We need an uncrewed survey boat for depth and flow surveys on rivers, lakes and harbours. Our customers are survey crews who now send two people out in a dinghy. Two people should launch this one from a bank, so keep it under 35 kg with its battery, without instruments. It travels in an estate car: at most 1.4 m long, 0.8 m wide and 450 mm high, and aerials may come off. It has to work at 2 m/s for 5.5 hours, with 1.7 kW of propulsion in all for currents. Stay with 33 V, which our chargers give.

It carries a depth sounder of its own plus a customer's instrument of up to 35 kg and 200 mm across. That one hangs in clean water, bolts up with four M6 screws on a 60 mm circle, has its plug in the middle and is changed from above. Give it 12 V, 1.5 A and Ethernet on M12 connectors. Even with the heaviest instrument the boat should float in 200 mm of water. It needs IP67, heading to half a degree beside steel bridges, a view all round for the operator and warning of obstacles ahead. There's weed, and there are children on the banks, so no 12 mm finger may reach a propeller. Battery and electronics must be reachable without tools.

We'll build 150 a year. Aim for 9,000 euros a boat in parts and labour, and at most 80,000 euros of tooling. We have an ordinary workshop with lathes, mills, saws, a router, a laser, a press brake, welding and assembly benches. Suppliers nearby do castings, laminates, rotational and injection moulding, forming, printing, rubber, foam, plating and circuit boards.

## Design

**What it has to float**

I take 31.8 kg for the boat with its battery. With 35 kg of instrument it must displace 66.8 litres, in at most 200 mm of water. That sets the hull more than anything else.

A catamaran is the first thought. Each of its hulls would carry 33 litres; over 1.15 m of length and 170 mm of draft that is a mean width of 170 mm. A 200 mm instrument doesn't fit in such a hull, and between the hulls it would hang in the water they have churned. A single hull 450 mm wide has room for it, but heels easily under a crew's hands. So I keep the 450 mm hull and grow a short side hull on each flank, aft of the middle. There the loaded waterline widens to about 660 mm. Stiffness against heel goes with the cube of the width, so that stretch resists about three times as much, while the bow stays narrow. The bottom runs out flat before it reaches the instrument, which hangs in a 230 mm well at x = 672 mm from the bow datum. The sounder sits just ahead of it.

By my estimate the hull displaces about 67 litres up to the bumper's top at 170 mm, so the full load sinks it to about 169 mm. The hatch rims at 256 mm then stand 87 mm above still water.

**Shells at 150 a year**

Hull, liner, deck and two lids make 750 shells a year. Laminating them would be lighter, but hand lay-up of that many doesn't suit 9,000 euros a boat. Rotationally moulded polyethylene is cheap but hard to bond, and this boat is mostly bonded joints. I choose vacuum-formed ASA: it stands sunlight, bonds well and needs only single-sided tools. Hull, deck and lids are 3 mm sheet, the liner 2 mm. Forming asks for draft and generous rounds, so the hull's sides lean 5 degrees and the liner's 4.

Thin sheet is soft, so a moulded polyurethane foam core ties hull and liner together. It has ten ribs at 110 mm pitch and a keelson, which give eleven bays to each side, or 22 closed cells. A holed panel floods only its own. The flanges of the three big shells are bonded in one seam, with a rubber bumper pushed over it.

**Driving and steering in weed**

A rudder needs a servo and a sealed shaft, and does nothing when the boat hovers over a point. Two fixed thrusters 316 mm apart drive, steer and reverse it. I put the motors in the water instead of inboard: the water cools them, no shaft passes through the hull, and four screws and a plug release a thruster.

Each takes 850 W. At 5,300 rpm (555 rad/s) that is at most 1.53 N m; the bought motor gives 1.55 N m, so direct drive works without a gearbox, with almost no continuous margin. If half the power reaches the jet, the nozzle's 2,500 mm² outlet, leaving out its grille, gives (2 × 425 / 2.5)^(1/3) = 7.0 m/s and 2.5 kg/m × 7.0² = 122 N of thrust. One thruster alone turns the boat with 122 × 0.158 = 19 N m. The propeller itself sees up to 24.5 kPa × 6,360 mm² = 156 N, little for a 6000 ball bearing. The thrust acts 58 mm below the recess's roof and the two motor clamps stand 36 mm apart, so they take 122 × 58 / 36 = 197 N up and down, which their M6 screws carry easily.

The 90 mm propeller runs in a duct with about 1.1 mm at its tips. Grilles stand ahead of it and in the nozzle behind it. The inlet gaps are about 7 mm; the largest hole at the outlet is 11 mm. Duct and guard are moulded in PP-GF30: at 300 each a year, they are worth a mould each. The propellers come in two hands, 150 of each, and would need two more moulds, so they are sintered in PA12. Two lip seals with grease between them keep the water from the motor.

**Holes below the waterline**

Every hole in the bottom is a risk, so I keep them few. Well tube and sounder are sealed to a thick doubler between the skins, so the sea doesn't reach liner or core. The thrusters' screws end in blind aluminium bars with O-rings. Their cables loop over the stern to sockets at 205 mm, above the loaded waterline.

The motor drives need cooling. At 5 % loss they give off 85 W; over the heat sink's 0.0133 m² and 1,000 W/m²K that is about 6 K above the water. The sink is put in from outside, so at 1 m depth the water presses it onto its O-ring with about 100 N. Its screws stand inside the ring, on the dry side. The drives lie above it under a sealed hood.

**Battery, wiring and sensors**

The bought 50 Ah pack has eight lithium-ion cells in series. It gives 33 V when nearly full and about 29 V on average, so it holds some 1,440 Wh, which over 5.5 hours allows 260 W. About 50 W goes to electronics and instrument, leaving 210 W for propulsion. At full power both motors draw 52 A at 33 V and 71 A at 24 V, where the pack is empty; it lasts about 50 minutes. An 80 A main fuse would end at 89 % of its rating, so it has 100 A, and each drive's fuse 50 A. The contactor takes 100 A. The battery sits forward to balance the thrusters. Its power leads run aft to starboard of the well.

Two GNSS antennas stand 910 mm apart, one at the bow and one on the rear lid. A relative error of 5 mm gives 0.3 degrees, and steel doesn't disturb it as it does a compass. The camera dome and the forward radar share the front lid.

**Two hatches without tools**

Each lid has two friction hinges aft and two captive knobs forward. Latches would be quicker, but the knobs end on a hard stop: a 6 mm sponge gasket is squeezed to 3.8 mm, or 37 %, however hard someone turns. The front lid weighs perhaps 1.6 kg at 0.17 m from its pin, or 2.7 N m; its hinges hold 6 N m. Under the well's magnetic cover, a cranked adapter carries the instrument and leaves 48 mm for its bolts and plug. At 35 kg each of its ends carries 172 N. From the screws to its stiff floor are 33 mm, which puts 76 MPa on the 50 × 3 mm aluminium strip between them, well below its yield of about 193 MPa. The M12 sockets are sunk in the well's wall.

**Order of work**

Bars, doubler, core, liner and well go into the open hull, then sounder, heat sink, drives and fuses. The deck arrives with its fittings and is bonded on. After that everything must pass through a hatch or hang outside: the control box goes in through the rear hatch, the thrusters from below, the battery from above. To reach the drives, the control box comes out first. Backings with their own threads are bonded where no spanner reaches later.

**Check against the brief**

The model below still lacks three changes: higher sides with a lower adapter, closures that open by hand, and a guard behind the stern. All must be in it before release.

- Mass 31.8 kg before these changes: to be weighed with them; 3.2 kg are left for them. A wet bumper slips in the hand, so the crew lifts by two bridge handles beside the well, by my estimate close to where the boat balances. At full load each carries 328 N; if only 200 mm of the 13 mm seam takes that, it sees 0.13 MPa.
- Length about 1,240 mm over the cable loops, width 712 mm, height 398 mm with the rod aerials off: met. Nozzles and cable loops stand out behind the bumper, and a careless reverse will find them, so the stern guard must cover them; 160 mm of length are left for it.
- 35 kg of payload: missed on rivers and in harbours, to be tested in calm water. By my estimate it floats, but the bonded seam is then awash. That load is for calm water only. For rivers and harbours the hull's sides, and the seam with them, must rise, and the adapter hang lower under the raised deck to keep the instrument in clean water; how far has to be worked out, with 52 mm of height to spare.
- Draft about 169 mm at full load, or 176 mm if these changes take all of the 3.2 kg left: to be tested. At 176 mm an instrument may reach only 24 mm below the keel.
- 1.7 kW at 33 V: met by the parts' ratings, until the pack is empty. Motors wound for 33 V would reach only 73 % of their speed at 24 V, so these are wound to reach 5,300 rpm there. The drives hold them to that speed and to 850 W each when the pack is full, or they would overload. Each phase carries about 30 A; its plug takes 45 A, and the drive boards are to be laid out for the same.
- 5.5 hours at 2 m/s: to be tested, and doubtful. Half of the 210 W in the jets gives 5 kg/m × 3.86 × (3.86 − 2) = 36 N, and 2 m/s is well above this waterline's hull speed of about 1.3 m/s. The drag has to be worked out before release; above 36 N, battery or nozzles must grow.
- Instrument: fit and supply met, with a 230 mm well, four M6 holes on 60 mm, a 30 mm hole for the plug, and 12 V, 1.5 A and Ethernet on M12. Clean water isn't shown: the adapter hangs 203 mm above the keel, so a shorter instrument stays up in the well. The buyer must name the lengths before the new adapter is drawn.
- IP67: to be tested. The lids give between knobs and hinges, and I estimate only 18 % of squeeze at the front lid's sides at worst, so the sponge is extra soft. At 1 m depth 9.8 kPa also bends the 3 mm lids; how far must be calculated, and frames added if the gasket opens.
- Heading to half a degree: to be tested beside steel bridges, which hide and reflect the satellites' signals; whether a gyro must fill the gaps is still to be settled.
- View all round and warning ahead: camera and radar are fitted; their coverage is to be tested.
- Fingers: met with the guard on, 11 mm at most. Fine grilles also collect weed, so the guard comes off. Rubber plugs would let a child do that too, so an M3 screw locks each guard, its head sunk in the guard's wall, and only a 2.5 mm key from below releases it. Weed on the fixed inlet grille stays open: if reversing doesn't clear it in tests, its bars must change.
- Access without tools: met for the battery and the control box's plugs; missed for the boards inside that box, whose lid is screwed on, and for the motor drives, which lie under it. Captive thumb screws must hold the box, its lid and the drives' hood, whose cable glands must loosen by hand; whether hand force closes their seals has to be tested. The hood's screws stand 5 mm from its wall, where no thumb screw's head fits, and the liner leaves its flange only about 5 mm more on each side, so the hood has to be laid out anew.
- Cost and tooling: not costed; suppliers' quotes must settle both before release. Formed shells, laser-cut flat pieces, sawn backings and printed propellers serve them.

Stainless screws in the aluminium thrusters get a barrier paste but no anode, so the boat must be rinsed after each trip. For salt harbours that isn't shown to be enough, and an anode on each motor has to be considered before release.

design.py (build123d, millimetres) builds the pieces and their assembly, and ends with product, the parts list, where each made piece names the folder of its shop programs. Its other words: bodies: what moves as one, the first standing still; joins: how the copies of a body hold; joints: a tree, each at 0 in the pose drawn; stops: copies that meet at the end of a range; cables: drawn only; order: each copy with the way it comes from, and how far; show: about six seconds of the product at work; yearly: how many are made in a year; spec: the ratings, loads, sizes and flows of such a product; drives: what moves each axis; tools: tool points with their payload; balances: it walks, flies, swims or balances. Part 1 of 4:

FILE: design.py
"""Uncrewed survey boat, 1.18 m: trimaran hull, two ducted 850 W thrusters, two hatches and an instrument well.

x runs from the bow aft, port is -y, the keel lies on z = 0.
"""

import math
from functools import cache

from build123d import *


# A plan is the starboard half of an outline: (x of the nose, bow arcs as (radius, turn), corners as (x, y, radius)).
WALL = 3
LINER_WALL = 2  # the second hull; a ribbed foam core ties the two together and parts the room between them into sealed cells
SEAM_Z = 161  # underside of the deck's flange, bonded watertight; the boat draws 97 unladen and 169 at full payload, with the hatches' rims 87 above the water
FLANGE = 13  # width of the bonding flange
EDGE_R, CORNER_R, LEAST_R = 7, 6, 10  # rounds on the shells' outside edges, in their corners and in plan

# Deck
DECK_BOW = (19, [(160, 52), (380, 19), (685, 14)])
STERN_X, SPINE_HALF, STEP_HALF, WING_HALF = 1133, 232, 274, 339  # at the deck's edge
STEP_CORNER, WING_CORNER, STERN_CORNER = (503, STEP_HALF, 50), (772, WING_HALF, 70), (STERN_X, 226, 60)
DECK_PLAN = (*DECK_BOW, [(426, None, 25), STEP_CORNER, (683, STEP_HALF, 22), WING_CORNER, (1055, WING_HALF, 70), STERN_CORNER])
FORE_PLAN = (*DECK_BOW, [(500, None, 150), (800, 170, 60)])
SPINE_PLAN = (120, [(193, 57), (273, 18), (903, 12)], [(590, None, 1000), (1300, SPINE_HALF, 60)])
STEP_PLAN = (360, [], [(360, 186, 20), STEP_CORNER, (1300, STEP_HALF, 60)])
WING_PLAN = (630, [], [(630, 235, 20), WING_CORNER, (1300, WING_HALF, 60)])
STERN_PLAN = (-100, [], [(-100, WING_HALF + 3, 80), (1053, WING_HALF + 3, 70), STERN_CORNER])
HINGE_BOSS_PLAN = (1000, [], [(1000, 117, 12), (1128, 117, 12)])
DECK_SKIRT_Z, DECK_LEAN = 177, 32  # the sides stand upright to here, then lean in by this angle
DECK_Z, STEP_Z, WING_Z = 246, 211, 194  # the three levels
FOREDECK = [(-30, 197), (260, 226), (820, 236)]  # x, z of the arc that the foredeck follows
WELL_X, WELL_D, WELL_WALL = 672, 230, 4
WELL_PLAN = (546, [(174, 90)], [(798, None, 20)])  # the D-shaped cover
WELL_RIM_Z, COVER_T = 254, 2
COAMING_Z = 256  # raised rims of the hatches
OPENINGS = {"front": (240, [], [(240, 84, 20), (310, 126, 120), (468, 146, 22)]), "rear": (832, [], [(832, 122, 15), (866, 158, 15), (1052, 158, 32)])}
GNSS_D, BOW_GNSS, BOW_GNSS_TILT, STERN_GNSS = 88, (94, 0, 215), 7, (1004, 0, 293)

# Lids
LID_Z = 249.8  # their lower edge
LID_DRAFT = 2
LID_PLAN = {"front": (169, [(140, 56), (270, 23), (905, 7)], [(496, None, 40)]), "rear": (805, [], [(805, 184, 22), (1080, 184, 55)])}
LID_SKIRT_Z, LID_TOP_Z, LID_BEVEL = {"front": 264, "rear": 282}, {"front": 283, "rear": 299}, {"front": 30, "rear": 40}
RECESS_PLAN, RECESS_Z = (950, [(54, 53)], [(1100, None, 12)]), 290  # hollow round the stern antenna
CAMERA_X, PLINTH_Z, PLINTH_R, PLINTH_HALF, RADAR_X = 368, 311, 66, 49, 296
HINGE_Y, HINGE_W = {"front": 67, "rear": 77}, {"front": 44, "rear": 62}
LUG_Z = {"front": 283, "rear": 287}  # the blocks on the lids that carry the hinges
KNOB_AT = {"front": (219, 75, 285), "rear": (831, 155, 290)}

# Hull
FLANGE_BOND = 0.2  # between the flanges of hull and liner
LINER_Z = SEAM_Z - LINER_WALL
HULL_TOP = LINER_Z - FLANGE_BOND
HULL_PLAN = (24, [(145, 52), (395, 24), (1310, 14)], [(1300, None, 90)])
HULL_DRAFT, CHINE_R = 5, 12
# x, z of the keel, rise of the bottom, and how much further aft that station lies at the side
STEM = [(10, 160, 0.19, 0), (57, 108, 0.19, 0), (98, 76, 0.19, 0), (138, 51, 0.18, 0), (179, 31, 0.18, 0), (229, 13, 0.17, 0), (280, 4, 0.14, 10), (340, 1, 0.085, 35), (395, 0.2, 0.03, 90), (450, 0, 0, 170)]
SPONSON_PLAN = (620, [], [(620, 190, 20), (790, 331, 70), (1500, 331, 70)])  # the side hulls
SPONSON_SIDE = [(0, 168), (3, 126), (74, 26)]  # inset, z
TRANSOM_PLAN, TRANSOM_DRAFT = (-100, [], [(-100, 345, 80), (1042, 345, 70), (1126, 223, 60)]), 3
THRUSTER_Y, THRUSTER_Z = 158, 54
TUNNEL_Z = 112  # roof of the thrusters' recesses
TUNNEL_ROOF, TUNNEL_MOUTH, TUNNEL_R = (960, 102, 214), (820, 94, 236), 6  # front end, inner and outer side
TUNNEL_MOUTH_Z = -12
CORE_T = 12  # between the bottom and the liner's floor
CORE_DRAFT, CORE_PLAY = 4, 2  # in the core's pockets
RIB_X, RIB_PITCH, RIBS, RIB_T, RIB_R, RIB_DRAFT, SLEEVE_T = 80, 110, 10, 18, 3, 1, 13  # the core's ribs and its sleeve round the liner, at the keel
LINER_PLAN = (262, [], [(262, 132, 35), (520, 150, 300), (740, 150, 35), (825, 92, 30), (1095, 92, 35)])
LINER_DRAFT, FLOOR_Z = 4, WALL + CORE_T + LINER_WALL
SEAT_Z, SEAT_RAMP = 30, (440, 456)  # the battery's seat

# Screw holes, by thread
CLEAR, PITCH, SUNK = {3: 3.4, 4: 4.5, 6: 6.6}, {3: 0.5, 4: 0.7, 6: 1}, {3: 6.7, 4: 9}
PLAY = 0.2  # round a bonded piece or a bought part in its hole
RUBBER_T, RUBBER_SET = 1.5, 1.25  # flat gaskets, free and squeezed
PANEL_SEAL_T, PANEL_SEAL_SET = 1, 0.8  # under the fittings and their screws
BOND_LINE = 0.1  # under the hinges' backings in the lids
CORD, KEEL_CORD = 2, 3  # O-rings
GROOVE_WIDTH, GROOVE_DEPTH = 1.4, 0.75  # of their grooves, in cords
GROOVE_W, GROOVE_DEEP = GROOVE_WIDTH * CORD, GROOVE_DEPTH * CORD

# Bumper
BUMPER, BOW_BUMPER, BUMPER_JOINT_X = (150, 170, 17), (149, 173, 20), 203  # lower edge, upper edge, width

# Hatch fittings
HINGE_L, HINGE_T, HINGE_LIFT = {"front": 26, "rear": 30}, {"front": 6, "rear": 7}, {"front": 9, "rear": 10}  # a leaf; the pin over its back
HINGE_HOLES = {"front": (14, 23), "rear": (18, 39)}  # from the pin, apart
KNUCKLE_D, HINGE_PIN_D = 12, 5
KNUCKLES = {"front": 3, "rear": 5}
BACKING_W, BACKING_T, BACKING_TAPPED = 12, 15, 9  # bars bonded behind the hinges; their threads are blind, so no water follows the screws
EYE_D, EYE_T, EYE_H, EYE_WIRE, TETHER_D = 40, 2, 13.5, 3, 3  # the lids' tethers
EYE_PRESSED = 0.3  # the rubber follows the lid's wall, which the forming leaves uneven
EYE_UNDER_LID, FRONT_EYE, REAR_EYE = {"front": (280, -80), "rear": (880, -118)}, (322, 125), (868, -128)  # x, y; x, z on the liner's wall; x, y on its flange
FOAM_T, FOAM_INSET = 6, (0.2, 10)  # hatch gaskets of extra-soft closed-cell EPDM sponge, which follows a lid's edge between knobs and hinges and leans on the foot of the rim
KNOB_D, KNOB_H, KNOB_SHOULDER_D, KNOB_STUD, KNOB_TURNS = 23, 16.5, 14, 21, 13
FERRULE_D, FERRULE_T, FERRULE_NECK, FERRULE_BORE = 20, 2.5, 12, 6.4
SOCKET_FLATS, SOCKET_H, SOCKET_SPIGOT, SOCKET_RELIEF, SOCKET_TAPPED = 13, 20, (6, 12), (4.6, 2), 15  # the knobs' sockets, screwed through the deck into a backing
KNOB_BACKING, KNOB_BACKING_T, KNOB_BACKING_BEVEL = (-3.5, 22), 10, 30  # its ends, from the socket; the short one is bevelled to lie in the rim's round
KNOB_BACKING_TURN = {"front": -42, "rear": 0}

# Well
LEDGE_T, LEDGE_INSET, WELL_OPENING_INSET = 12, 3, 9
LEDGE_Z = WELL_RIM_Z - WALL
MAGNET_D, MAGNET_T, MAGNET_AT = 10, 3, [(772, 146), (622, 120)]
PEG_D, PEG_L, PEG_FOOT, PEG_AT, PEG_HOLE = 6, 9.5, (16, 2), (735, 145), (10, 8)  # under the cover; they keep it within reach of its magnets
NOTCH_X, NOTCH, NOTCH_R = 750, (36, 12, 1.5), 5  # for a fingernail, in the rim under the cover's starboard edge
ADAPTER_T, ADAPTER_W, ADAPTER_L, ADAPTER_LIP, ADAPTER_EAR = 3, 96, 196, 30, (50, 142)
ADAPTER_SCREWS, ADAPTER_BORE, ADAPTER_PCD = (30, 262), 30, 60
ADAPTER_DROP, ADAPTER_SPAN = 45, 218  # its floor hangs low enough for an instrument's bolts and plug under the cover
WELL_SOCKET_Z, WELL_SOCKET_TURN, WELL_SOCKET_HOLE = 221, 30, 25  # power and data for the instrument, sunk in the well's wall
SADDLE, SADDLE_SUNK = (34, 40, 10), 6  # the blocks behind the wall that carry them
DOUBLER_LAP = 15  # the plate between the skins that well and sounder are sealed to
VENT_D, VENT_HOLE, VENT_T, LEDGE_VENT = 19, 5, 0.4, (775, 100)  # the membrane through which the cabins breathe

# Deck fittings
GNSS_BODY_D, GNSS_H, GNSS_SEAM_Z, GNSS_PCD, GNSS_HOLE = 68, 22, 11, 52, 16
SEAM_W = 0.6  # where the covers of a bought case meet
CAMERA_FOOT_D, CAMERA_PCD, CAMERA_HOLE, DOME_D, BALL_D, BALL_Z = 102, 70, 16, 71, 57, 54
RADAR_W, RADAR_H, RADAR_T, RADAR_Z, RADAR_SCREWS_Z, RADAR_SCREWS, RADAR_HOLE = 108, 67, 16, 284.5, 296, 50, 12
RADAR_BASE = (17, RADAR_SCREWS + 18)
LIGHT_X, LIGHT_Z, LIGHT_D, LIGHT_STEM, LIGHT_COLLAR = 374.5, 206.5, 27, 12, 14
PANEL_Y, SWITCH_X, METER_X, CHARGE_X = 157, 520, 574, 571
SWITCH_BARREL, METER_BARREL, CHARGE_BARREL = 19, 29, 22
LIGHT_FLANGE, SWITCH_FLANGE, METER_FLANGE, CHARGE_FLANGE = 24, 22, 36, 28
N_X, N_Y, N_FLANGE, N_HOLES, N_THREAD, N_H = (530, 815), 230.5, 25.4, 18.3, 15.875, 16.6  # type N socket, 5/8-24 UNEF
ROD_FOOT, ROD_BASE_Z, ROD_TOP_Z = 5, 286, 565
HANDLE_Y, HANDLE_GRIP, HANDLE_FOOT, HANDLE_HOLES = 234, (136, 18, 48, 12), (42, 24, 6), 168  # beside the well, near the boat's balance
HANDLE_BACKING, HANDLE_TAPPED = (24, 12), 8  # squares bonded under the handles' feet, with blind threads
STERN_SOCKET_Z, STERN_FLANGE, STERN_HOLES, STERN_BARREL, PLUG_D, PLUG_L = 205, 32, 24, 22, 28, 72
N_BORE, STERN_BORE = 16, STERN_BARREL + 0.5
N_BACKING, STERN_BACKING, SOCKET_BACKING_T, SOCKET_BACKING_TAPPED = 28, 34, 10, 5.5  # squares bonded behind the sockets, with blind threads
CONTACT_D, CONTACT_PCD, CONTACT_Z = 3.5, 6, (4, 45)  # in the thruster's plug

# Cabins
BULKHEAD_X, BULKHEAD_T, BULKHEAD_TOP = {"front": 546, "rear": 838}, 5, 150
BATTERY, BATTERY_X, BATTERY_PAD, STRAP_W = (160, 200, 140), 372, 8, 25
TRAY_T, TRAY_H, TRAY_PLAY = 2, 28, 1
TRAY = [size + 2 * (TRAY_PLAY + TRAY_T) for size in BATTERY[:2]]
STRAP_SLOT, STRAP_SLOT_Z = (STRAP_W + 2, 3), TRAY_T + BATTERY_PAD - 0.5
TAPE_T = 1  # foam tape under the battery's seat
BATTERY_Z = SEAT_Z + TAPE_T + TRAY_T + BATTERY_PAD
BATTERY_SOCKETS = [(55, 0), (55, 82)]  # power, charging
SWITCHGEAR_Y = (-46, -86, 46, 130, 74, 102)  # main fuse, contactor, minus post, charge fuse, both drives' fuses
SWITCHGEAR_Z, SWITCHGEAR_HOLES, STRIP_T = 100, 64, 6
SOUNDER_X, SOUNDER_D, SOUNDER_FLANGE, SOUNDER_PCD, SOUNDER_RING, SOUNDER_H = 505, 44, (78, 7), 66, 48, 66
SOUNDER_SEAT = WALL + CORE_T
DOUBLER = [(WELL_X, WELL_D + 2 * (WELL_WALL + DOUBLER_LAP)), (SOUNDER_X, 104)]  # x, diameter
SINK_X, SINK_D, SINK_BOSS_D, SINK_TOP, SINK_RECESS_D = 955, 130, 88, 26, 142  # its flange lies outside, in a recess of the bottom, and the sea presses it home
SINK_RING, SINK_PCD, SINK_SCREW_COUNT, SINK_TAPPED, SINK_CLAMP_T = 115, 104, 8, 7.2, 4  # the screws stand inside the O-ring, on its dry side
SPACER_D, SPACER_T = 128, 1  # between the recess and the liner's floor
SINK_T = CORE_T - SPACER_T
SINK_GROOVE_BORE = SINK_RING + 1  # the sea presses the ring inward, so it lies against the groove's inner wall
SINK_TOP_RING, SINK_TOP_SCREWS, SINK_TOP_TAPPED = 72, (-26, 0, 26), 9.5
SINK_GROOVES, SINK_GROOVE_W, SINK_GROOVE_DEEP = (-40, -29, -11, 0, 11, 29, 40), 5, 4.5  # they pass between the screws
BOARD_T, DRIVE_BOARD, DRIVE_HOLES, DRIVE_Y, GAP_PAD_T = 1.6, (160, 60), (150, 50), 32, 0.5
DRIVE_PRESS = [(x, -3) for x in (-18.5, 10.5, 39.5)]  # screws that hold the transistors down on the pad
DRIVE_PLUS, DRIVE_MINUS, DRIVE_PHASES, DRIVE_SIGNAL = (-70, -10), (-70, 10), [(-4, 22), (25, 22), (54, 22)], (70, -8)
DRIVE_PLATE, DRIVE_PLATE_R, DRIVE_TAPPED = (192, 156, 8), 9, 5  # floor of the drives' sealed box
DRIVE_ROOM, DRIVE_ROOM_R, HOOD_WALL, HOOD_ROOF, HOOD_FLANGE = (164, 128, 26), 8, 4, 8, 8
HOOD_SCREWS = [*[(a * x, b * y) for x, y in ((90, 72), (30, 73)) for a in (-1, 1) for b in (-1, 1)], (-91, 0), (91, 0)]
HOOD_RING = 3  # from the room to the middle of the O-ring
GLAND_THREAD, GLAND_H = 12, 22
PROBE_X, PROBE = 1064, (16, 30, 12)  # bilge water probe
BAR, BAR_HOLES, BAR_TAPPED, BAR_RING, BAR_RING_SEAT = (96, 16, 20), 76, 13, 7, 11.2  # tapped bars over the thrusters and under the control box

# Control box
BOX_X, BOX, BOX_WALL, BOX_FLOOR, BOX_R = 950, (140, 200, 42), 6, 3, 8.5
BOX_LEDGE_Y, BOX_LEDGE_Z, BOX_PORT_Z = 74, 10, 26
RAIL_Y, BOX_SEAT, BOX_LID_T = 120, (100, 264, 3), 2
BOX_Z = SEAM_Z + BAR[2] + BOX_SEAT[2]
BOX_FEET, BOX_TAPPED = (60, 172), 6.2
BOX_LID_SCREWS = [(a * x, b * y) for x, y in ((50, 97), (67, 65)) for a in (-1, 1) for b in (-1, 1)]
CONTROL_BOARD, CONTROL_HOLES = (110, 170), (94, 156)
M12_THREAD, M12_PITCH, M12_END_Y, SMA_THREAD, SMA_HOLE, SMA_PITCH = 16, 30, 76, 6.35, 6.5, 24
MODULE, MODULE_X, MODULE_HOLES = (56, 76, 11), 31, (46, 66)  # modem and receiver, under the lid
CONTROL_PLUGS = [*[(k * M12_PITCH, side * 76) for side in (-1, 1) for k in (-1, 0, 1)], (46, -DRIVE_Y), (46, DRIVE_Y), (46, 56), (30, 42), (-MODULE_X, -12), (MODULE_X, -12)]

# Thruster, along z from the front of the motor's housing but for the nozzle
THRUSTER_X, MOTOR_D, HOUSING_L = 978, 58, 110
CAP_L, CAP_SPIGOT, CAP_SCREW_Z, CAP_GROOVE_Z, CAP_TAPPED = 27, 15, 5, 10.5, 6.5
CAP_FIT_D, CAP_SCREW_D, CAP_STEP_Z = 51, 53, 8  # the bore is wider at the screws, so the O-ring passes their holes untouched
CHAMBER_D, CHAMBER_Z, NOSE_L, NOSE_R, NOSE_SPIGOT = 48, -2, 17, 16, 4  # the cable is joined and potted in a chamber ahead of a blind wall, from the front
CABLE_D, CABLE_END, LEAD_Z, LEAD_SEAL_D, LEAD_R, LEAD_D = 10, 15, -14, 14, 18.5, 4  # where the cable enters the nose cap, and the ways of the three leads
STATOR_D, STATOR_BORE, STATOR_Z, STACK, WINDING_L, ROTOR_D = 50, 31, 25, 50, 7, 30
SHAFT_D, ROTOR_SEAT_D, COLLAR_D, SHAFT_END, SHAFT_FLAT = 10, 13, 18, 149, 1
DIMPLE_D, DIMPLE_FLOOR = 4.5, 2.5  # takes the set screw's tip, which holds the propeller on when going astern
BEARING_D, BEARING_W, BEARING_SHOULDER_D, BEARING_Z, WAVE_H = 26, 8, 20, (7, 84), 0.8  # 6000
SEAL_D, SEAL_W = 22, 7  # both lips run on a hard-chromed track, and the room between them is packed with waterproof grease
CHROME = 0.03  # the track is ground under size by its plating, so that the rear bearing slides over it
HUB_Z, HUB_SPIGOT_D, HUB_PCD, HUB_SEAT, HUB_END, HUB_TAPPED = 99, 32, 44, 4, 112, 8
CLAMPS_Z, CLAMP_T, CLAMP_BORE, CLAMP_WALL, CLAMP_SLIT, CLAMP_EARS, CLAMP_SCREW_R = (16, 52), 12, MOTOR_D + 0.04, 4, 3, 17, 39
FOOT_W, FOOT_T, FOOT_HOLE = 88, 6, 7
DUCT_Z, DUCT_END, NOZZLE_D, NOZZLE_END, NOZZLE_BLEND, DRAFT = 78, 138, 61, 208, 30, 1
BAYONET_D, BAYONET_L, BAYONET_THROW, LUG_D = 106, 12, 12, 5
DUCT_OUTSIDE = [(53, DUCT_Z), (52.9, DUCT_Z + 2), (49.6, HUB_Z), (49.2, DUCT_END)]  # radius, z
DUCT_INSIDE = [(50.4, DUCT_Z), (45.9, HUB_Z), (46.3, DUCT_END)]
GUARD_OUTSIDE = [(BAYONET_D / 2, DUCT_END - BAYONET_L), (52.8, DUCT_END + 1), (49.3, DUCT_END + 5), (49, 152), (31, 186), (NOZZLE_D / 2, NOZZLE_END)]
GUARD_INSIDE = [(49.7, DUCT_END - BAYONET_L), (49.5, DUCT_END), (46.3, DUCT_END), (46, 151), (28.2, 185), (28, 196), (28.2, NOZZLE_END)]
CLIP_R, CABLE_LEAN = 60.5, 52  # the cable runs above and inboard of the axis
BAFFLE_Z, BAFFLE_T, BAFFLE_R, BAFFLE_SKIRT = 90, 8, 50, 14  # closes the recess round the duct to below the waterline, so the propeller draws no air from astern
GUARD_SEAT, GUARD_INSERT = 4.2, (4, 3)  # the guard's screw sits in an insert in the duct's wall, its head sunk in the guard's window
PROP_D, PROP_PITCH, BLADES, PROP_HUB_D, PROP_HUB_Z, BLADE_Z, SET_SCREW_Z = 90, 72, 4, 30, (114, 153), 121.5, 144  # the blades' tips run ahead of the guard's screw, also astern
PROP_CONE = (54, 139)  # the hub fairs the motor's end: its front diameter, and where it runs out
BLADE = [(15, 22, 3.6), (23, 29, 3.1), (32, 35, 2.4), (46, 24, 1.6)]  # radius, chord, thickness
VOLTS, MOTOR_WATTS, MOTOR_RPM = 33, 850, 5300

SIDES, LIDS = (-1, 1), ("front", "rear")


def rad(degrees):
    return math.radians(degrees)


def tan(degrees):
    return math.tan(rad(degrees))


def polar(radius, degrees):
    return radius * math.cos(rad(degrees)), radius * math.sin(rad(degrees))


def outline(plan, inset=0.0, z=0.0, least=1.0):
    """The closed outline of a plan, drawn in by inset: arcs, joined by straight lines."""
    nose, bow, corners = plan
    here, heading, arcs = Vector(nose, 0, z), 90, []
    for radius, turn in bow:
        centre = here + Vector(polar(radius, heading - 90))
        arcs.append([centre + Vector(polar(radius - inset, heading + 90 - turn * k / 2)) for k in range(3)])
        heading -= turn
        here = centre + Vector(polar(radius, heading + 90))
    points = [here, *(Vector(x, here.Y + (x - here.X) * tan(heading) if y is None else y, z) for x, y, _ in corners), Vector(corners[-1][0], 0, z)]
    for before, corner, after, (_, _, radius) in zip(points, points[1:], points[2:], corners):
        a, b = (corner - before).normalized(), (after - corner).normalized()
        hand, half = math.copysign(1, b.cross(a).Z), rad(a.get_angle(b)) / 2
        inward, radius = (b - a).normalized(), max(radius - hand * inset, least)
        corner += inward * (hand * inset / math.cos(half))
        arcs.append([corner - a * radius * math.tan(half), corner + inward * radius * (1 / math.cos(half) - 1), corner + b * radius * math.tan(half)])
    port = [[Vector(p.X, -p.Y, z) for p in arc[::-1]] for arc in arcs[::-1]]
    arcs = [[port[-1][0], arcs[0][0], arcs[0][2]], *arcs[1:], *port[:-1]] if bow else arcs + port
    edges = []
    for arc, following in zip(arcs, arcs[1:] + arcs[:1]):
        edges.append(Edge.make_three_point_arc(*arc))
        if (following[0] - arc[2]).length > 1e-4:
            edges.append(Edge.make_line(arc[2], following[0]))
    return Wire(edges)


def shifted(points, distance):
    """An open polyline moved to its right by distance."""
    ways = [(Vector(b) - Vector(a)).normalized() for a, b in zip(points, points[1:])]
    sides = [Vector(w.Y, -w.X) for w in (ways[0], *ways, ways[-1])]
    return [tuple(Vector(p) + (a + b) * (distance / (1 + a.dot(b))))[:2] for p, a, b in zip(points, sides, sides[1:])]


def level(part, z):
    """The edges that lie at height z."""
    return [e for e in part.edges() if all(abs((e @ t).Z - z) < 1e-3 for t in (0, 0.3, 1))]


def creases(part, hollow, least=8):
    """The sharp edges of a part: those in its corners (hollow) or its outside ones."""
    faces, found = {}, []
    for face in part.faces():
        for edge in face.edges():
            faces.setdefault(edge, []).append((face, edge))
    for pair in (p for p in faces.values() if len(p) == 2):
        (first, edge), (second, _) = pair
        a, b = first.normal_at(edge @ 0.5), second.normal_at(edge @ 0.5)
        if a.get_angle(b) > least and (a.cross(b).dot(edge % 0.5) < 0) == hollow:
            found.append(edge)
    return found


def rounded(radius, wall, hollow=False, draw=0.25):
    """An edge's radius on the sheet's other side; the sheet draws thinner into the tool's corners and lies fuller on its edges."""
    return radius + (wall if hollow else -wall) - abs(wall) * draw


def tier(plan, side, wall=0.0, radii=()):
    """A block on a plan. side: (inset, z) from its foot to its flat end; radii round its edges, the last at that end; wall gives the room inside."""
    up = math.copysign(1, side[-1][1] - side[0][1])
    rings = shifted([*side, (side[-1][0] + 1, side[-1][1])], up * wall)[:-1]
    with BuildPart() as block:
        add(Solid.make_loft([outline(plan, inset, z, LEAST_R - wall) for inset, z in rings], ruled=True))
        for (_, z), radius in zip(rings[::-1], radii[::-1]):
            if radius:
                fillet(level(block, z), rounded(radius, wall))
    return block.part


def leaning(plan, at, angle, z0, z1, wall=0.0, radius=0):
    """A tier from z0 to z1 whose side has the plan's size at height at, and leans in by angle."""
    return tier(plan, [((z - at) * math.copysign(tan(angle), z1 - z0), z) for z in (z0, z1)], wall, (radius,))


def slab(plan, inset, z0, z1):
    return Solid.extrude(Face(outline(plan, inset, z0)), (0, 0, z1 - z0))


def pad(radius, height, lean, wall):
    """A round pad with its top at the origin; upside down, with a negative wall, a dish."""
    top = radius - wall * tan(45 - lean / 2)
    return Solid.make_cone(top + height * tan(lean), top, height, Plane.XY.offset(-wall - height))


def section(*points):
    """Half the section of a round piece, from (radius, z)."""
    return Face(Wire.make_polygon([(r, 0, z) for r, z in points]))


def rod(d, z0, z1):
    return Solid.make_cylinder(d / 2, abs(z1 - z0), Plane.XY.offset(min(z0, z1)))


def tube(d, bore, z0, z1):
    return rod(d, z0, z1).cut(rod(bore, z0, z1))


def bar(length, width, z0, z1, radius=0.0):
    """A block about the z axis, with round upright edges."""
    block = Solid.make_box(length, width, z1 - z0, Plane((-length / 2, -width / 2, z0)))
    return block.fillet(radius, block.edges().filter_by(Axis.Z)) if radius else block


def hexagon(flats, z0, z1):
    return Solid.extrude(Face(Wire.make_polygon([(*polar(flats / math.sqrt(3), 60 * k), z0) for k in range(6)])), (0, 0, z1 - z0))


def drilled(d, depth):
    """The depth to which a blind thread's core is drilled."""
    return depth + 2.5 * PITCH[d]


def tapped(d, depth):
    """A blind thread down from z = 0."""
    return rod(d, 1, -depth).fuse(rod(d - PITCH[d], -depth, -drilled(d, depth)))


def countersunk(d, depth):
    """A clearance hole down from z = 0, sunk for an ISO 10642 head."""
    return rod(CLEAR[d], 1, -depth).fuse(Solid.make_cone(0, SUNK[d] / 2 + 1, SUNK[d] / 2 + 1, Plane.XY.offset(-SUNK[d] / 2)))


def ring_groove(bore, cord=CORD):
    """The groove for an O-ring in a face at z = 0."""
    return tube(bore + cord * (1 + GROOVE_WIDTH), bore + cord * (1 - GROOVE_WIDTH), 0, GROOVE_DEPTH * cord)


def circle_of(diameter, count=4, start=45, z=0.0):
    return [Pos(*polar(diameter / 2, start + 360 * k / count), z) for k in range(count)]


def corners_of(length, width, z=0.0):
    return [Pos(a * length / 2, b * width / 2, z) for a in SIDES for b in SIDES]


def radial(radius, degrees, z):
    """A place on a round piece, facing outward."""
    return Rot(0, 0, degrees) * Location((radius, 0, z), (0, 90, 0))


def facing(origin, z_dir, x_dir):
    return Plane(origin, x_dir=x_dir, z_dir=z_dir).location


def up(z):
    return Pos(0, 0, z)


FLIP, SEATED = Rot(180, 0, 0), up(PANEL_SEAL_SET)


def behind(depth=WALL):
    """From a shell's outside to its inside, facing inward."""
    return up(-depth) * FLIP


def each(places, within):
    return [place * inner for place in places for inner in within]


# ---------------------------------------------------------------- places

def hinge_pin(lid):
    lift = HINGE_LIFT[lid]
    return LID_PLAN[lid][2][-1][0] + lift / math.cos(rad(LID_DRAFT)) - (DECK_Z + lift - LID_Z) * tan(LID_DRAFT), 0, DECK_Z + lift


def light_seat(side):
    """On the deck's sloping side, where the bow's arcs have run out."""
    nose, arcs = DECK_BOW
    here, heading = Vector(nose, 0), 90
    for radius, turn in arcs:
        here += Vector(polar(radius, heading - 90)) + Vector(polar(radius, heading - turn + 90))
        heading -= turn
    along, outward = Vector(polar(1, heading)), Vector(polar(1, heading + 90))
    here -= outward * (LIGHT_Z - DECK_SKIRT_Z) * tan(DECK_LEAN)
    here += along * (LIGHT_X - here.X) / along.X
    return facing((here.X, side * here.Y, LIGHT_Z), (outward.X, side * outward.Y, tan(DECK_LEAN)), (along.X, side * along.Y, 0))


def on_bulkhead(y):
    return facing((BULKHEAD_X["front"], y, SWITCHGEAR_Z), (-1, 0, 0), (0, 0, 1))


def on_liner_wall(x, z):
    """On the port wall of the battery's cabin, facing inboard."""
    (x0, y0, _), (x1, y1, _) = LINER_PLAN[2][:2]
    along = Vector(x1 - x0, y0 - y1).normalized()
    inboard = Vector(-along.Y, along.X)
    at = Vector(x0, -y0, z) + along * (x - x0) + inboard * (SEAM_Z - z) * tan(LINER_DRAFT)
    return facing(at, inboard + Vector(0, 0, tan(LINER_DRAFT)), along)


def box_port(heading, along):
    """On the outside of the control case's wall that faces heading."""
    return Rot(0, 0, heading) * Location(((BOX[1] if heading % 180 else BOX[0]) / 2, along, BOX_PORT_Z), (0, 90, 0))


DECK_LEAVES = {lid: [Pos(hinge_pin(lid)) * Pos(0, side * HINGE_Y[lid]) for side in SIDES] for lid in LIDS}
LID_LEAVES = {lid: [leaf * Rot(0, -90 - LID_DRAFT, 0) * FLIP for leaf in DECK_LEAVES[lid]] for lid in LIDS}
LEAF_SEAT = {lid: Pos(HINGE_HOLES[lid][0], 0, -HINGE_LIFT[lid]) for lid in LIDS}
LEAF_HOLES = {lid: [LEAF_SEAT[lid] * Pos(0, side * HINGE_HOLES[lid][1] / 2) for side in SIDES] for lid in LIDS}
KNOBS = {lid: [Pos(x, side * y, z) for side in SIDES] for lid, (x, y, z) in KNOB_AT.items()}
KNOB_SOCKETS = [Pos(x, side * y, COAMING_Z) for x, y, _ in KNOB_AT.values() for side in SIDES]
KNOB_BACKINGS = [Location((x, side * y, COAMING_Z), side * KNOB_BACKING_TURN[lid]) * behind() for lid, (x, y, _) in KNOB_AT.items() for side in SIDES]
FRAME_EYES = [on_liner_wall(*FRONT_EYE), Pos(*REAR_EYE, SEAM_Z)]
LID_EYES = [Pos(*EYE_UNDER_LID[lid], LID_TOP_Z[lid]) * behind(WALL - EYE_PRESSED) for lid in LIDS]
GNSS = [Location(BOW_GNSS, (0, -BOW_GNSS_TILT, 0)), Pos(STERN_GNSS)]
CAMERA = Pos(CAMERA_X, 0, PLINTH_Z)
RADAR = Pos(RADAR_X + (RADAR_SCREWS_Z - LID_TOP_Z["front"]) * tan(LID_DRAFT), 0, RADAR_SCREWS_Z)
RADAR_FOOT = Rot(0, LID_DRAFT - 90, 0)
RADAR_EARS = [Pos(0, side * RADAR_SCREWS / 2) for side in SIDES]
RADAR_HOLES = each([RADAR_FOOT], RADAR_EARS)
LIGHTS = [light_seat(side) for side in SIDES]
SWITCH, METER, CHARGE = Pos(SWITCH_X, -PANEL_Y, DECK_Z), Pos(METER_X, -PANEL_Y, DECK_Z), Pos(CHARGE_X, PANEL_Y, DECK_Z)
N_SOCKETS = [Pos(x, side * N_Y, STEP_Z) for x in N_X for side in SIDES]
HANDLES = [Pos(WELL_X, side * HANDLE_Y, STEP_Z) for side in SIDES]
HANDLE_FEET = [Pos(side * HANDLE_HOLES / 2, 0) for side in SIDES]
STERN_SOCKETS = [Location((STERN_X - (STERN_SOCKET_Z - DECK_SKIRT_Z) * tan(DECK_LEAN), side * THRUSTER_Y, STERN_SOCKET_Z), (0, 90 - DECK_LEAN, 0)) for side in SIDES]
# the fittings, on their seals
GNSS_ON, LIGHTS_ON, N_SOCKETS_ON, STERN_SOCKETS_ON = (each(places, [SEATED]) for places in (GNSS, LIGHTS, N_SOCKETS, STERN_SOCKETS))
CAMERA_ON, SWITCH_ON, METER_ON, CHARGE_ON = each([CAMERA, SWITCH, METER, CHARGE], [SEATED])
RADAR_ON = RADAR * Pos((RADAR_FOOT * SEATED).position)
MAGNETS = [Pos(x, side * y, LEDGE_Z) for x, y in MAGNET_AT for side in SIDES]
PEGS = [Pos(PEG_AT[0], side * PEG_AT[1], WELL_RIM_Z) for side in SIDES]
ADAPTER_SEAT = Pos(WELL_X, 0, LEDGE_Z - ADAPTER_T)
ADAPTER = ADAPTER_SEAT * up(-ADAPTER_DROP)
# port: network; starboard: power, serial line and time pulse
WELL_SOCKETS = [Pos(WELL_X, 0) * radial(WELL_D / 2 + WELL_WALL + SADDLE_SUNK, side * WELL_SOCKET_TURN, WELL_SOCKET_Z) * FLIP for side in SIDES]
VENT = Pos(*LEDGE_VENT, LEDGE_Z)
BATTERY_AT = Pos(BATTERY_X, 0, BATTERY_Z)
BATTERY_PLUGS = [BATTERY_AT * Pos(x, y, BATTERY[2]) for x, y in BATTERY_SOCKETS]
SWITCHGEAR = [on_bulkhead(y) for y in SWITCHGEAR_Y]
EARS = [Pos(side * SWITCHGEAR_HOLES / 2, 0) for side in SIDES]
SOUNDER, SINK_AT = Pos(SOUNDER_X, 0), Pos(SINK_X, 0)
SOUNDER_SCREWS = circle_of(SOUNDER_PCD, z=SOUNDER_SEAT)
SINK_SCREWS = circle_of(SINK_PCD, SINK_SCREW_COUNT, 180 / SINK_SCREW_COUNT)
PLATE_AT = SINK_AT * up(SINK_TOP)
HOOD_AT = PLATE_AT * up(DRIVE_PLATE[2])
PLATE_SCREWS = [Pos(x, 0) for x in SINK_TOP_SCREWS]
PROBE_AT = Pos(PROBE_X, 0, FLOOR_Z)
DRIVES = [Pos(0, side * DRIVE_Y) for side in SIDES]
DRIVE_SCREWS = corners_of(*DRIVE_HOLES) + [Pos(x, y) for x, y in DRIVE_PRESS]
DRIVE_BOARDS = [HOOD_AT * place * up(0.8 * GAP_PAD_T) for place in DRIVES]
GLANDS = each(DRIVES, [Pos(x, y, DRIVE_ROOM[2] + HOOD_ROOF) for x, y in (DRIVE_PLUS, DRIVE_MINUS, *DRIVE_PHASES, DRIVE_SIGNAL)])
BOX_AT = Pos(BOX_X, 0, BOX_Z)
BOX_LID_AT = BOX_AT * up(BOX[2] + RUBBER_SET)
MODULES = [Pos(side * MODULE_X, 0) for side in SIDES]
# port: camera, radar, sounder; starboard: contactor, lights, supply; aft: both drives, bilge probe; front: instrument, its network
M12_PORTS = [box_port(90 * side, side * k * M12_PITCH) for side in SIDES for k in (1, 0, -1)] + [box_port(0, y) for y in (-DRIVE_Y, DRIVE_Y, M12_END_Y)] + [box_port(180, side * M12_END_Y) for side in SIDES]
# front, from port: bridge, radio, bow GNSS, 4G, bridge; aft: stern GNSS
SMA_PORTS = [box_port(180, k * SMA_PITCH) for k in (2, 1, 0, -1, -2)] + [box_port(0, 0)]
RAILS = [Pos(BOX_X, side * RAIL_Y, SEAM_Z + BAR[2]) for side in SIDES]
BAR_ENDS = [Pos(side * BAR_HOLES / 2, 0) for side in SIDES]
ROOF_BARS = [Location((THRUSTER_X + z, side * THRUSTER_Y, TUNNEL_Z + WALL), (180, 0, 90)) for side in SIDES for z in CLAMPS_Z]
THRUSTERS = [facing((THRUSTER_X, side * THRUSTER_Y, THRUSTER_Z), (1, 0, 0), (0, 0, 1)) for side in SIDES]
MOTORS = [place * Rot(0, 0, side * CABLE_LEAN) for place, side in zip(THRUSTERS, SIDES)]  # the cable leaves upward and inboard
CAP_SCREWS = [radial(MOTOR_D / 2, degrees, CAP_SCREW_Z) for degrees in (0, 120, 240)]
LEAD_IN = radial(MOTOR_D / 2, 0, LEAD_Z)
LEAD_WAYS = [Pos(*polar(LEAD_R, degrees)) for degrees in (150, 180, 210)]
BAFFLES = [place * up(BAFFLE_Z + BAFFLE_T / 2) * turn * up(-BAFFLE_T / 2) for place, turn in zip(THRUSTERS, (FLIP, Location()))]
CLAMP_SCREW = Location((-CLAMP_SCREW_R, CLAMP_EARS / 2, 0), (-90, 0, 0))
FOOT_HOLES = [Location((TUNNEL_Z - THRUSTER_Z, side * BAR_HOLES / 2, 0), (0, 90, 0)) for side in SIDES]
BAYONETS = [facing((0, side * BAYONET_D / 2, DUCT_END - BAYONET_L / 2), (0, side, 0), (-side, 0, 0)) for side in SIDES]
GUARD_SCREWS = [place * Pos(-BAYONET_THROW / 2, 0, -GUARD_SEAT) for place in BAYONETS]  # each thruster uses the lower one, which a key reaches from below

# Drilled holes in the shells: (place on the outside, diameter)
DECK_HOLES = [
    *[(place, CLEAR[4]) for lid in LIDS for place in each(DECK_LEAVES[lid], LEAF_HOLES[lid])],
    *[(place, CLEAR[SOCKET_SPIGOT[0]]) for place in KNOB_SOCKETS],
    (GNSS[0], GNSS_HOLE), *[(place, CLEAR[4]) for place in each(GNSS[:1], circle_of(GNSS_PCD))],
    *[(place, LIGHT_STEM + PLAY) for place in LIGHTS],
    (SWITCH, SWITCH_BARREL + PLAY), (CHARGE, CHARGE_BARREL + PLAY),
    *[(place, CLEAR[6]) for place in each(HANDLES, HANDLE_FEET)],
    *[(place, N_BORE) for place in N_SOCKETS], *[(place, CLEAR[3]) for place in each(N_SOCKETS, corners_of(N_HOLES, N_HOLES))],
    *[(place, STERN_BORE) for place in STERN_SOCKETS], *[(place, CLEAR[3]) for place in each(STERN_SOCKETS, corners_of(STERN_HOLES, STERN_HOLES))],
]
LID_HOLES = {lid: [(place, CLEAR[4]) for place in each(LID_LEAVES[lid], LEAF_HOLES[lid])] + [(place, FERRULE_NECK + PLAY) for place in KNOBS[lid]] for lid in LIDS}
LID_HOLES["front"] += [(CAMERA, CAMERA_HOLE), (RADAR * RADAR_FOOT, RADAR_HOLE), *[(place, CLEAR[4]) for place in each([CAMERA], circle_of(CAMERA_PCD)) + each([RADAR], RADAR_HOLES)]]
LID_HOLES["rear"] += [(GNSS[1], GNSS_HOLE), *[(place, CLEAR[4]) for place in each(GNSS[1:], circle_of(GNSS_PCD))]]
ROOF_HOLES = [place * up(WALL) for place in each(ROOF_BARS, BAR_ENDS)]
SINK_HOLES = [(SINK_AT * place, CLEAR[4]) for place in SINK_SCREWS]
HULL_HOLES = [*[(place * up(SINK_T) * FLIP, d) for place, d in SINK_HOLES], *[(place, CLEAR[6]) for place in ROOF_HOLES]]
LINER_HOLES = [(place * up(FLOOR_Z), d) for place, d in SINK_HOLES]
# Routed through the bottom: x, diameter, height of the underside
WELL_HOLE, SOUNDER_HOLE, SINK_HOLE = WELL_D + 2 * WELL_WALL + 0.4, SOUNDER_D + 0.6, SINK_BOSS_D + 0.8
HULL_OPENINGS = [(WELL_X, WELL_HOLE, 0), (SOUNDER_X, SOUNDER_HOLE, 0), (SINK_X, SINK_HOLE, SINK_T)]
LINER_OPENINGS = [(x, d, WALL + CORE_T) for x, d in ((WELL_X, WELL_HOLE), (SOUNDER_X, SOUNDER_FLANGE[0] + 2), (SINK_X, SINK_HOLE))]

# ---------------------------------------------------------------- shells

def deck_tier(plan, top, wall, radius=EDGE_R):
    """One level of the deck, run out past the stern."""
    return leaning(plan, DECK_SKIRT_Z, DECK_LEAN, 150, top, wall, radius).split(Plane.YZ.offset(1180), Keep.BOTTOM)


def foredeck(wall):
    with BuildPart() as fore:
        add(leaning(FORE_PLAN, DECK_SKIRT_Z, DECK_LEAN, 150, DECK_Z, wall))
        with BuildSketch(Plane.XZ):
            with BuildLine():
                arc = ThreePointArc(*[(x, z - wall) for x, z in FOREDECK])
                Polyline(arc @ 1, (FOREDECK[-1][0], 270), (FOREDECK[0][0], 270), arc @ 0)
            make_face()
        extrude(amount=300, both=True, mode=Mode.SUBTRACT)
        fillet([e for e in creases(fore.part, False) if (e @ 0.5).Z > 195], rounded(EDGE_R, wall))
    return fore.part


def stern(wall):
    """The transom with the boss for the rear hinges."""
    with BuildPart() as end:
        add(leaning(STERN_PLAN, DECK_SKIRT_Z, DECK_LEAN, 145, DECK_Z + 12, wall))
        add(leaning(HINGE_BOSS_PLAN, DECK_Z, 2, 160, DECK_Z + 12, wall))
        fillet(creases(end.part, True), rounded(CORNER_R, wall, True))
    return end.part


def skirt(wall):
    """The upright edge of the deck on its flange."""
    with BuildPart() as edge:
        add(leaning(DECK_PLAN, SEAM_Z + 8, 2, SEAM_Z - 5, 300, wall))
        add(table(SEAM_Z - 6, SEAM_Z + WALL - wall))
        fillet(creases(edge.part, True), rounded(CORNER_R, wall, True))
    return edge.part


@cache
def deck_body(wall):
    """The deck as a solid: its outside, or with wall the room under it."""
    with BuildPart() as deck:
        add(deck_tier(SPINE_PLAN, DECK_Z, wall))
        for lower in (foredeck(wall), deck_tier(STEP_PLAN, STEP_Z, wall), deck_tier(WING_PLAN, WING_Z, wall)):
            add(lower)
            fillet(creases(deck.part, True, 1), rounded(CORNER_R, wall, True))
        add(stern(wall), mode=Mode.INTERSECT)
        fillet([e for e in creases(deck.part, False) if (e @ 0.5).X > 1000 and (e @ 0.5).Z > 155], rounded(EDGE_R - 0.5, wall, draw=0.1))
        # rims of the well and, of both hatches
        add(tier(WELL_PLAN, [(-8.5, DECK_Z - 5), (-1, WELL_RIM_Z)], wall, (6,)))
        add([tier(plan, [(5, DECK_Z - 5), (16, COAMING_Z)], wall, (EDGE_R,)) for plan in LID_PLAN.values()])
        fillet([e for e in creases(deck.part, True) if abs((e @ 0.5).Z - DECK_Z + wall) < 0.01], rounded(CORNER_R, wall, True, 0.6))
        add(GNSS[0] * pad(GNSS_D / 2 + 2, 9, 52, wall))
        for hollow, radius in ((False, 5), (True, 4)):
            fillet([e for e in creases(deck.part, hollow) if (e @ 0.5 - GNSS[0].position).length < 0.7 * GNSS_D], rounded(radius, wall, hollow, 0.1))
        add(skirt(wall), mode=Mode.INTERSECT)
    return deck.part


def flanged(outside, room, z0, z1, bottom, top):
    """A shell with its flange between z0 and z1, trimmed to the boat's outline between bottom and top."""
    with BuildPart() as shell:
        add(outside)
        add(slab(DECK_PLAN, -FLANGE - 2, z0, z1))
        add(room, mode=Mode.SUBTRACT)
        add(slab(DECK_PLAN, -FLANGE, bottom, top), mode=Mode.INTERSECT)
    return shell.part


def hull_bottom(wall):
    """All above the bottom: a raked vee that runs out flat ahead of the well."""
    def line(y):
        stations, points = [(x + lag * bool(y), z, rise) for x, z, rise, lag in STEM], []
        for before, (x, z, rise), after in zip(stations[:1] + stations, stations, stations[1:] + stations[-1:]):
            fall = (after[1] - before[1] + (after[2] - before[2]) * abs(y)) / (after[0] - before[0]) * bool(rise)
            points.append(Vector(x, y, z + rise * abs(y) + wall * math.hypot(1, fall, rise)))
        stem = Edge.make_spline(points, [(1, 0, -1.15), (1, 0, 0)], parameters=[p.X for p in points], scale=False)
        corners = [points[-1], (1200, y, wall), (1200, y, 260), (STEM[0][0], y, 260), points[0]]
        return Wire([stem, *(Edge.make_line(a, b) for a, b in zip(corners, corners[1:]))])
    return Solid.make_loft([line(y) for y in (-250, 0, 250)], ruled=True).clean()


def tunnel(wall):
    """The recess for the starboard thruster, with its inlet ramp."""
    with BuildPart() as recess:
        for z, (x, inner, outer) in ((TUNNEL_MOUTH_Z, TUNNEL_MOUTH), (TUNNEL_Z, TUNNEL_ROOF)):
            with BuildSketch(Plane.XY.offset(z)):
                with Locations((x, inner)):
                    Rectangle(1200 - x, outer - inner, align=Align.MIN)
        loft(ruled=True)
        if wall:
            offset(amount=wall, kind=Kind.INTERSECTION)
        fillet([e for e in edges() if e.center().Z > 0 and e.center().X < 1190], rounded(TUNNEL_R, wall, True))
    return recess.part


def sink_recess(wall):
    with BuildPart() as recess:
        add(SINK_AT * up(SINK_T) * pad(SINK_RECESS_D / 2, SINK_T + 5, 45, -wall))
        fillet(level(recess.part, SINK_T + wall), rounded(8, wall, True))
    return recess.part


def table(z0, z1):
    """The flat sheet round a shell."""
    return Solid.make_box(1300, 800, z1 - z0, Plane((-50, -400, z0)))


@cache
def hull_block(wall):
    """The hull as a solid, run out past its flange: its outside, or with wall the room in it. The boat displaces 67 litres up to the bumper's top."""
    top, astern = HULL_TOP - WALL, Plane.YZ.offset(1180)
    with BuildPart() as hull:
        add(leaning(HULL_PLAN, top, HULL_DRAFT, top + 12, -20, wall).split(astern, Keep.BOTTOM))
        add(hull_bottom(wall), mode=Mode.INTERSECT)
        fillet([e for e in creases(hull.part, False, 30) if (e @ 0.5).Z < top - 5 and (e @ 0.5).X < 1170], rounded(CHINE_R, wall))
        add(tier(SPONSON_PLAN, SPONSON_SIDE, wall, (30, 16)).split(astern, Keep.BOTTOM))
        fillet([e for e in creases(hull.part, True) if (e @ 0.5).Z < top], rounded(12, wall, True))
        add(leaning(TRANSOM_PLAN, top, TRANSOM_DRAFT, top + 20, -20, wall), mode=Mode.INTERSECT)
        fillet([e for e in creases(hull.part, False) if (e @ 0.5).X > 1000 and (e @ 0.5).Z < top + 11], rounded(13, wall))
        add([tunnel(wall), tunnel(wall).mirror(Plane.XZ), sink_recess(wall)], mode=Mode.SUBTRACT)
        fillet([e for e in creases(hull.part, False) if (e @ 0.5).X > 700 and (e @ 0.5).Z < top - 20], rounded(6, wall, draw=0.05))
    return hull.part


@cache
def hull_body(wall):
    """The hull's block under a flat sheet."""
    top = HULL_TOP - WALL
    with BuildPart() as hull:
        add([hull_block(wall), table(top + wall, top + 20)])
        fillet([e for e in creases(hull.part, True, 20) if (e @ 0.5).Z > top - 1], rounded(CORNER_R, wall, True, 0.15))
    return hull.part


@cache
def liner_body(wall):
    """The room in the liner under a flat sheet, or with a negative wall its outside."""
    floor = shifted([(200, SEAT_Z), (SEAT_RAMP[0], SEAT_Z), (SEAT_RAMP[1], FLOOR_Z), (1200, FLOOR_Z)], -wall)
    with BuildPart() as liner:
        with BuildSketch(Plane.XZ) as side:
            with BuildLine():
                Polyline(*floor, (1200, 200), (200, 200), close=True)
            make_face()
            for (x, _), radius in zip(floor[1:], (rounded(12, wall, True), rounded(12, wall))):
                fillet([v for v in side.vertices() if abs(v.X - x) < 1e-3], radius)
        extrude(amount=200, both=True)
        add(leaning(LINER_PLAN, SEAM_Z, LINER_DRAFT, SEAM_Z + 10, -10, wall), mode=Mode.INTERSECT)
        fillet([e for e in creases(liner.part, False) if (e @ 0.5).Z < 100], rounded(10, wall))
        add(table(SEAM_Z + wall, SEAM_Z + 20))
        fillet(creases(liner.part, True), rounded(12, wall, True))
    return liner.part


def lid_block(lid, wall):
    """A lid's skirt and bevel."""
    side = [(-10 * tan(LID_DRAFT), LID_Z - 10), ((LID_SKIRT_Z[lid] - LID_Z) * tan(LID_DRAFT), LID_SKIRT_Z[lid]), (LID_BEVEL[lid], LID_TOP_Z[lid])]
    return tier(LID_PLAN[lid], side, wall, (5 + wall / 2, 5 + wall / 3))


def hinge_lugs(lid, wall):
    """The blocks on a lid's aft edge that carry its hinges."""
    x, half, top = LID_PLAN[lid][2][-1][0], HINGE_W[lid] / 2 + 3, LUG_Z[lid]
    with BuildPart() as lug:
        with BuildSketch(Plane.YZ.offset(x - 45)):
            with BuildLine():
                Polyline(*shifted([(-half - 30 * tan(30), top - 30), (-half, top), (half, top), (half + 30 * tan(30), top - 30)], wall), close=True)
            make_face()
        extrude(amount=60)
        split(bisect_by=Plane((x - wall / math.cos(rad(LID_DRAFT)), 0, LID_Z), z_dir=(-1, 0, -tan(LID_DRAFT))))
        fillet([e for e in edges() if e.center().Z > top - wall - 1 and e.center().X > x - 44], rounded(5, wall, draw=-0.15))
    return [Pos(0, side * HINGE_Y[lid]) * lug.part for side in SIDES]

@cache
def front_lid_body(wall):
    top, (x, y, z) = LID_TOP_Z["front"], KNOB_AT["front"]
    plinth = (-PLINTH_R, [(PLINTH_R, 120)], [(PLINTH_R * 0.72, None, 12), (CAMERA_X - RADAR_X, PLINTH_HALF, LEAST_R)])
    with BuildPart() as lid:
        add(lid_block("front", wall))
        add(Location((CAMERA_X, 0), 180) * leaning(plinth, top, LID_DRAFT, top - 8, PLINTH_Z, wall))
        fillet(level(lid.part, PLINTH_Z - wall), rounded(5, wall, draw=-0.2))
        fillet(creases(lid.part, True), rounded(3, wall, True, 0.2))
        add([Pos(x, side * y, z) * pad(11, 19, 20, wall) for side in SIDES])
        fillet(creases(lid.part, True), rounded(1.5, wall, True))
        add(hinge_lugs("front", wall))
        fillet([e for e in creases(lid.part, True) if e.center().X > CAMERA_X + PLINTH_R], 0.5 + wall / 2)
    return lid.part


@cache
def rear_lid_body(wall):
    top, (x, y, z) = LID_TOP_Z["rear"], KNOB_AT["rear"]
    with BuildPart() as lid:
        add(lid_block("rear", wall))
        add(tier(RECESS_PLAN, [(-12, top + 3), (0, RECESS_Z)], -wall, (3,)), mode=Mode.SUBTRACT)
        add(GNSS[1] * pad(GNSS_D / 2 + 1, 4, 58, wall))
        add(hinge_lugs("rear", wall))
        add([Location((x, side * y, z), (180, 0, 0)) * pad(11, 14, 60, -wall) for side in SIDES], mode=Mode.SUBTRACT)
    return lid.part


def through_shell(holes):
    return [place * rod(d, 1, -WALL - 1) for place, d in holes]


def keel_openings(openings):
    return [Pos(x, 0) * rod(d, z - 1, z + WALL + 1) for x, d, z in openings]


def nail_notch():
    return Pos(NOTCH_X, WELL_PLAN[1][0][0] + 1) * bar(*NOTCH[:2], WELL_RIM_Z - NOTCH[2], WELL_RIM_Z + 1, NOTCH_R)


def make_deck():
    with BuildPart() as deck:
        add(flanged(deck_body(0), deck_body(WALL), SEAM_Z, SEAM_Z + WALL, SEAM_Z, 300))
        add([slab(plan, 0, COAMING_Z - 6, COAMING_Z + 1) for plan in OPENINGS.values()], mode=Mode.SUBTRACT)
        add([slab(WELL_PLAN, WELL_OPENING_INSET, LEDGE_Z - 1, WELL_RIM_Z + 1), nail_notch()], mode=Mode.SUBTRACT)
        add(through_shell([*DECK_HOLES, (METER, METER_BARREL + PLAY)]), mode=Mode.SUBTRACT)
    return deck.part


def make_hull():
    with BuildPart() as hull:
        add(flanged(hull_body(0), hull_body(WALL), HULL_TOP - WALL, HULL_TOP, -1, HULL_TOP))
        add([*keel_openings(HULL_OPENINGS), *through_shell(HULL_HOLES)], mode=Mode.SUBTRACT)
    return hull.part


def make_liner():
    with BuildPart() as liner:
        add(flanged(liner_body(-LINER_WALL), liner_body(0), LINER_Z, SEAM_Z, 0, SEAM_Z))
        add([*keel_openings(LINER_OPENINGS), *through_shell(LINER_HOLES)], mode=Mode.SUBTRACT)
    return liner.part


def core_pockets():
    """Room in the core's floor for the doubler and the heat sink's recess."""
    with BuildPart() as pockets:
        for x, d in (*DOUBLER, (SINK_X, SINK_RECESS_D + SINK_T)):
            add(Pos(x, 0, FLOOR_Z + 3) * pad(d / 2 + CORE_PLAY, FLOOR_Z + 5, CORE_DRAFT, 0))
    return pockets.part


def core_outside():
    with BuildPart() as core:
        add(hull_block(WALL))
        add([table(LINER_Z, LINER_Z + 50), core_pockets()], mode=Mode.SUBTRACT)
    return core.part


def core_frame():
    """Ribs across the boat, a keelson along it and a sleeve round the liner; the offset rounds the cells' corners."""
    with BuildPart() as frame:
        with BuildSketch():
            add(Face(outline(LINER_PLAN, -SLEEVE_T - RIB_R)))
            with Locations(*[(RIB_X + k * RIB_PITCH, 0) for k in range(RIBS)]):
                Rectangle(RIB_T + 2 * RIB_R, 2 * (WING_HALF + FLANGE))
            Rectangle(STERN_X + FLANGE, RIB_T + 2 * RIB_R, align=(Align.MIN, Align.CENTER))
            offset(amount=-RIB_R)
        extrude(amount=SEAM_Z, taper=RIB_DRAFT)
    return frame.part


def make_foam_core():
    """Rigid closed-cell polyurethane, bedded in adhesive all round: it backs the hull's panels, and a holed one floods only its own cell."""
    with BuildPart() as core:
        add(core_outside())
        add(core_frame(), mode=Mode.INTERSECT)
        add(liner_body(-LINER_WALL), mode=Mode.SUBTRACT)
    return core.part


def lid_shell(lid, body):
    with BuildPart() as shell:
        add(body(0))
        add(body(WALL), mode=Mode.SUBTRACT)
        split(bisect_by=Plane.XY.offset(LID_Z))
        add(through_shell(LID_HOLES[lid]), mode=Mode.SUBTRACT)
    return shell.part


def make_front_lid():
    return lid_shell("front", front_lid_body)


def make_rear_lid():
    return lid_shell("rear", rear_lid_body)


def bumper(size, keep):
    """A rubber edge profile, pushed over the three flanges."""
    z0, z1, width = size
    stretch = Face(outline(DECK_PLAN)).split(Plane.YZ.offset(BUMPER_JOINT_X), keep)
    path = Wire([edge for edge in stretch.edges() if abs(edge.center().X - BUMPER_JOINT_X) > 1e-3])
    start, ahead = path @ 0, path % 0
    outward = Vector(-ahead.Y, ahead.X) * math.copysign(1, ahead.X * start.Y)
    low, high = HULL_TOP - WALL, SEAM_Z + WALL
    with BuildPart() as strip:
        with BuildSketch(Plane(start, x_dir=outward, z_dir=outward.cross(Vector(0, 0, 1)))) as profile:
            Polygon((1.5, z0), (width, z0), (width, z1), (0.1, z1), (0.1, high + CORNER_R - 0.5), (CORNER_R, high), (FLANGE, high), (FLANGE, low), (1.5, low), align=None)
            fillet(profile.vertices().group_by(Axis.X)[-1], 0.42 * (z1 - z0))
        sweep(path=path)
    return strip.part


def make_bumper():
    return bumper(BUMPER, Keep.TOP)


def make_bow_bumper():
    return bumper(BOW_BUMPER, Keep.BOTTOM)


# ---------------------------------------------------------------- structure

def doubler_outline():
    with BuildSketch() as doubler:
        for x, d in DOUBLER:
            with Locations((x, 0)):
                Circle(d / 2)
        fillet([v for v in doubler.vertices() if abs(v.Y) > 1], 5.5)
    return doubler.face()


def make_keel_doubler():
    """Welded to the bottom with solvent and tried for leaks while the hull is open, so the sea never reaches liner or core."""
    with BuildPart() as doubler:
        extrude(doubler_outline(), amount=CORE_T)
        add([Pos(x, 0) * rod(d, 0, CORE_T) for x, d, _ in HULL_OPENINGS[:2]], mode=Mode.SUBTRACT)
        add([SOUNDER * up(-WALL) * place * rod(5, 0, -7) for place in SOUNDER_SCREWS], mode=Mode.SUBTRACT)
    return doubler.part


def make_well_tube():
    with BuildPart() as well:
        with BuildSketch():
            Circle(WELL_D / 2 + WELL_WALL)
            Circle(WELL_D / 2, mode=Mode.SUBTRACT)
        extrude(amount=LEDGE_Z - LEDGE_T)
        add([Pos(-WELL_X, 0) * place * rod(WELL_SOCKET_HOLE, 0, 20) for place in WELL_SOCKETS], mode=Mode.SUBTRACT)
    return well.part


def make_socket_saddle():
    """Bonded outside the well's tube; z = 0 is the seat of its M12 socket."""
    radius = WELL_D / 2 + WELL_WALL
    with BuildPart() as saddle:
        add(bar(*SADDLE[:2], -SADDLE[2], SADDLE_SUNK + 3))
        with Locations((0, 0, SADDLE_SUNK + radius)):
            Cylinder(radius, SADDLE[0], rotation=(0, 90, 0), mode=Mode.SUBTRACT)
        add([rod(WELL_SOCKET_HOLE, 0, SADDLE_SUNK + 3), rod(M12_THREAD, 0, -SADDLE[2])], mode=Mode.SUBTRACT)  # M16 x 1.5
    return saddle.part
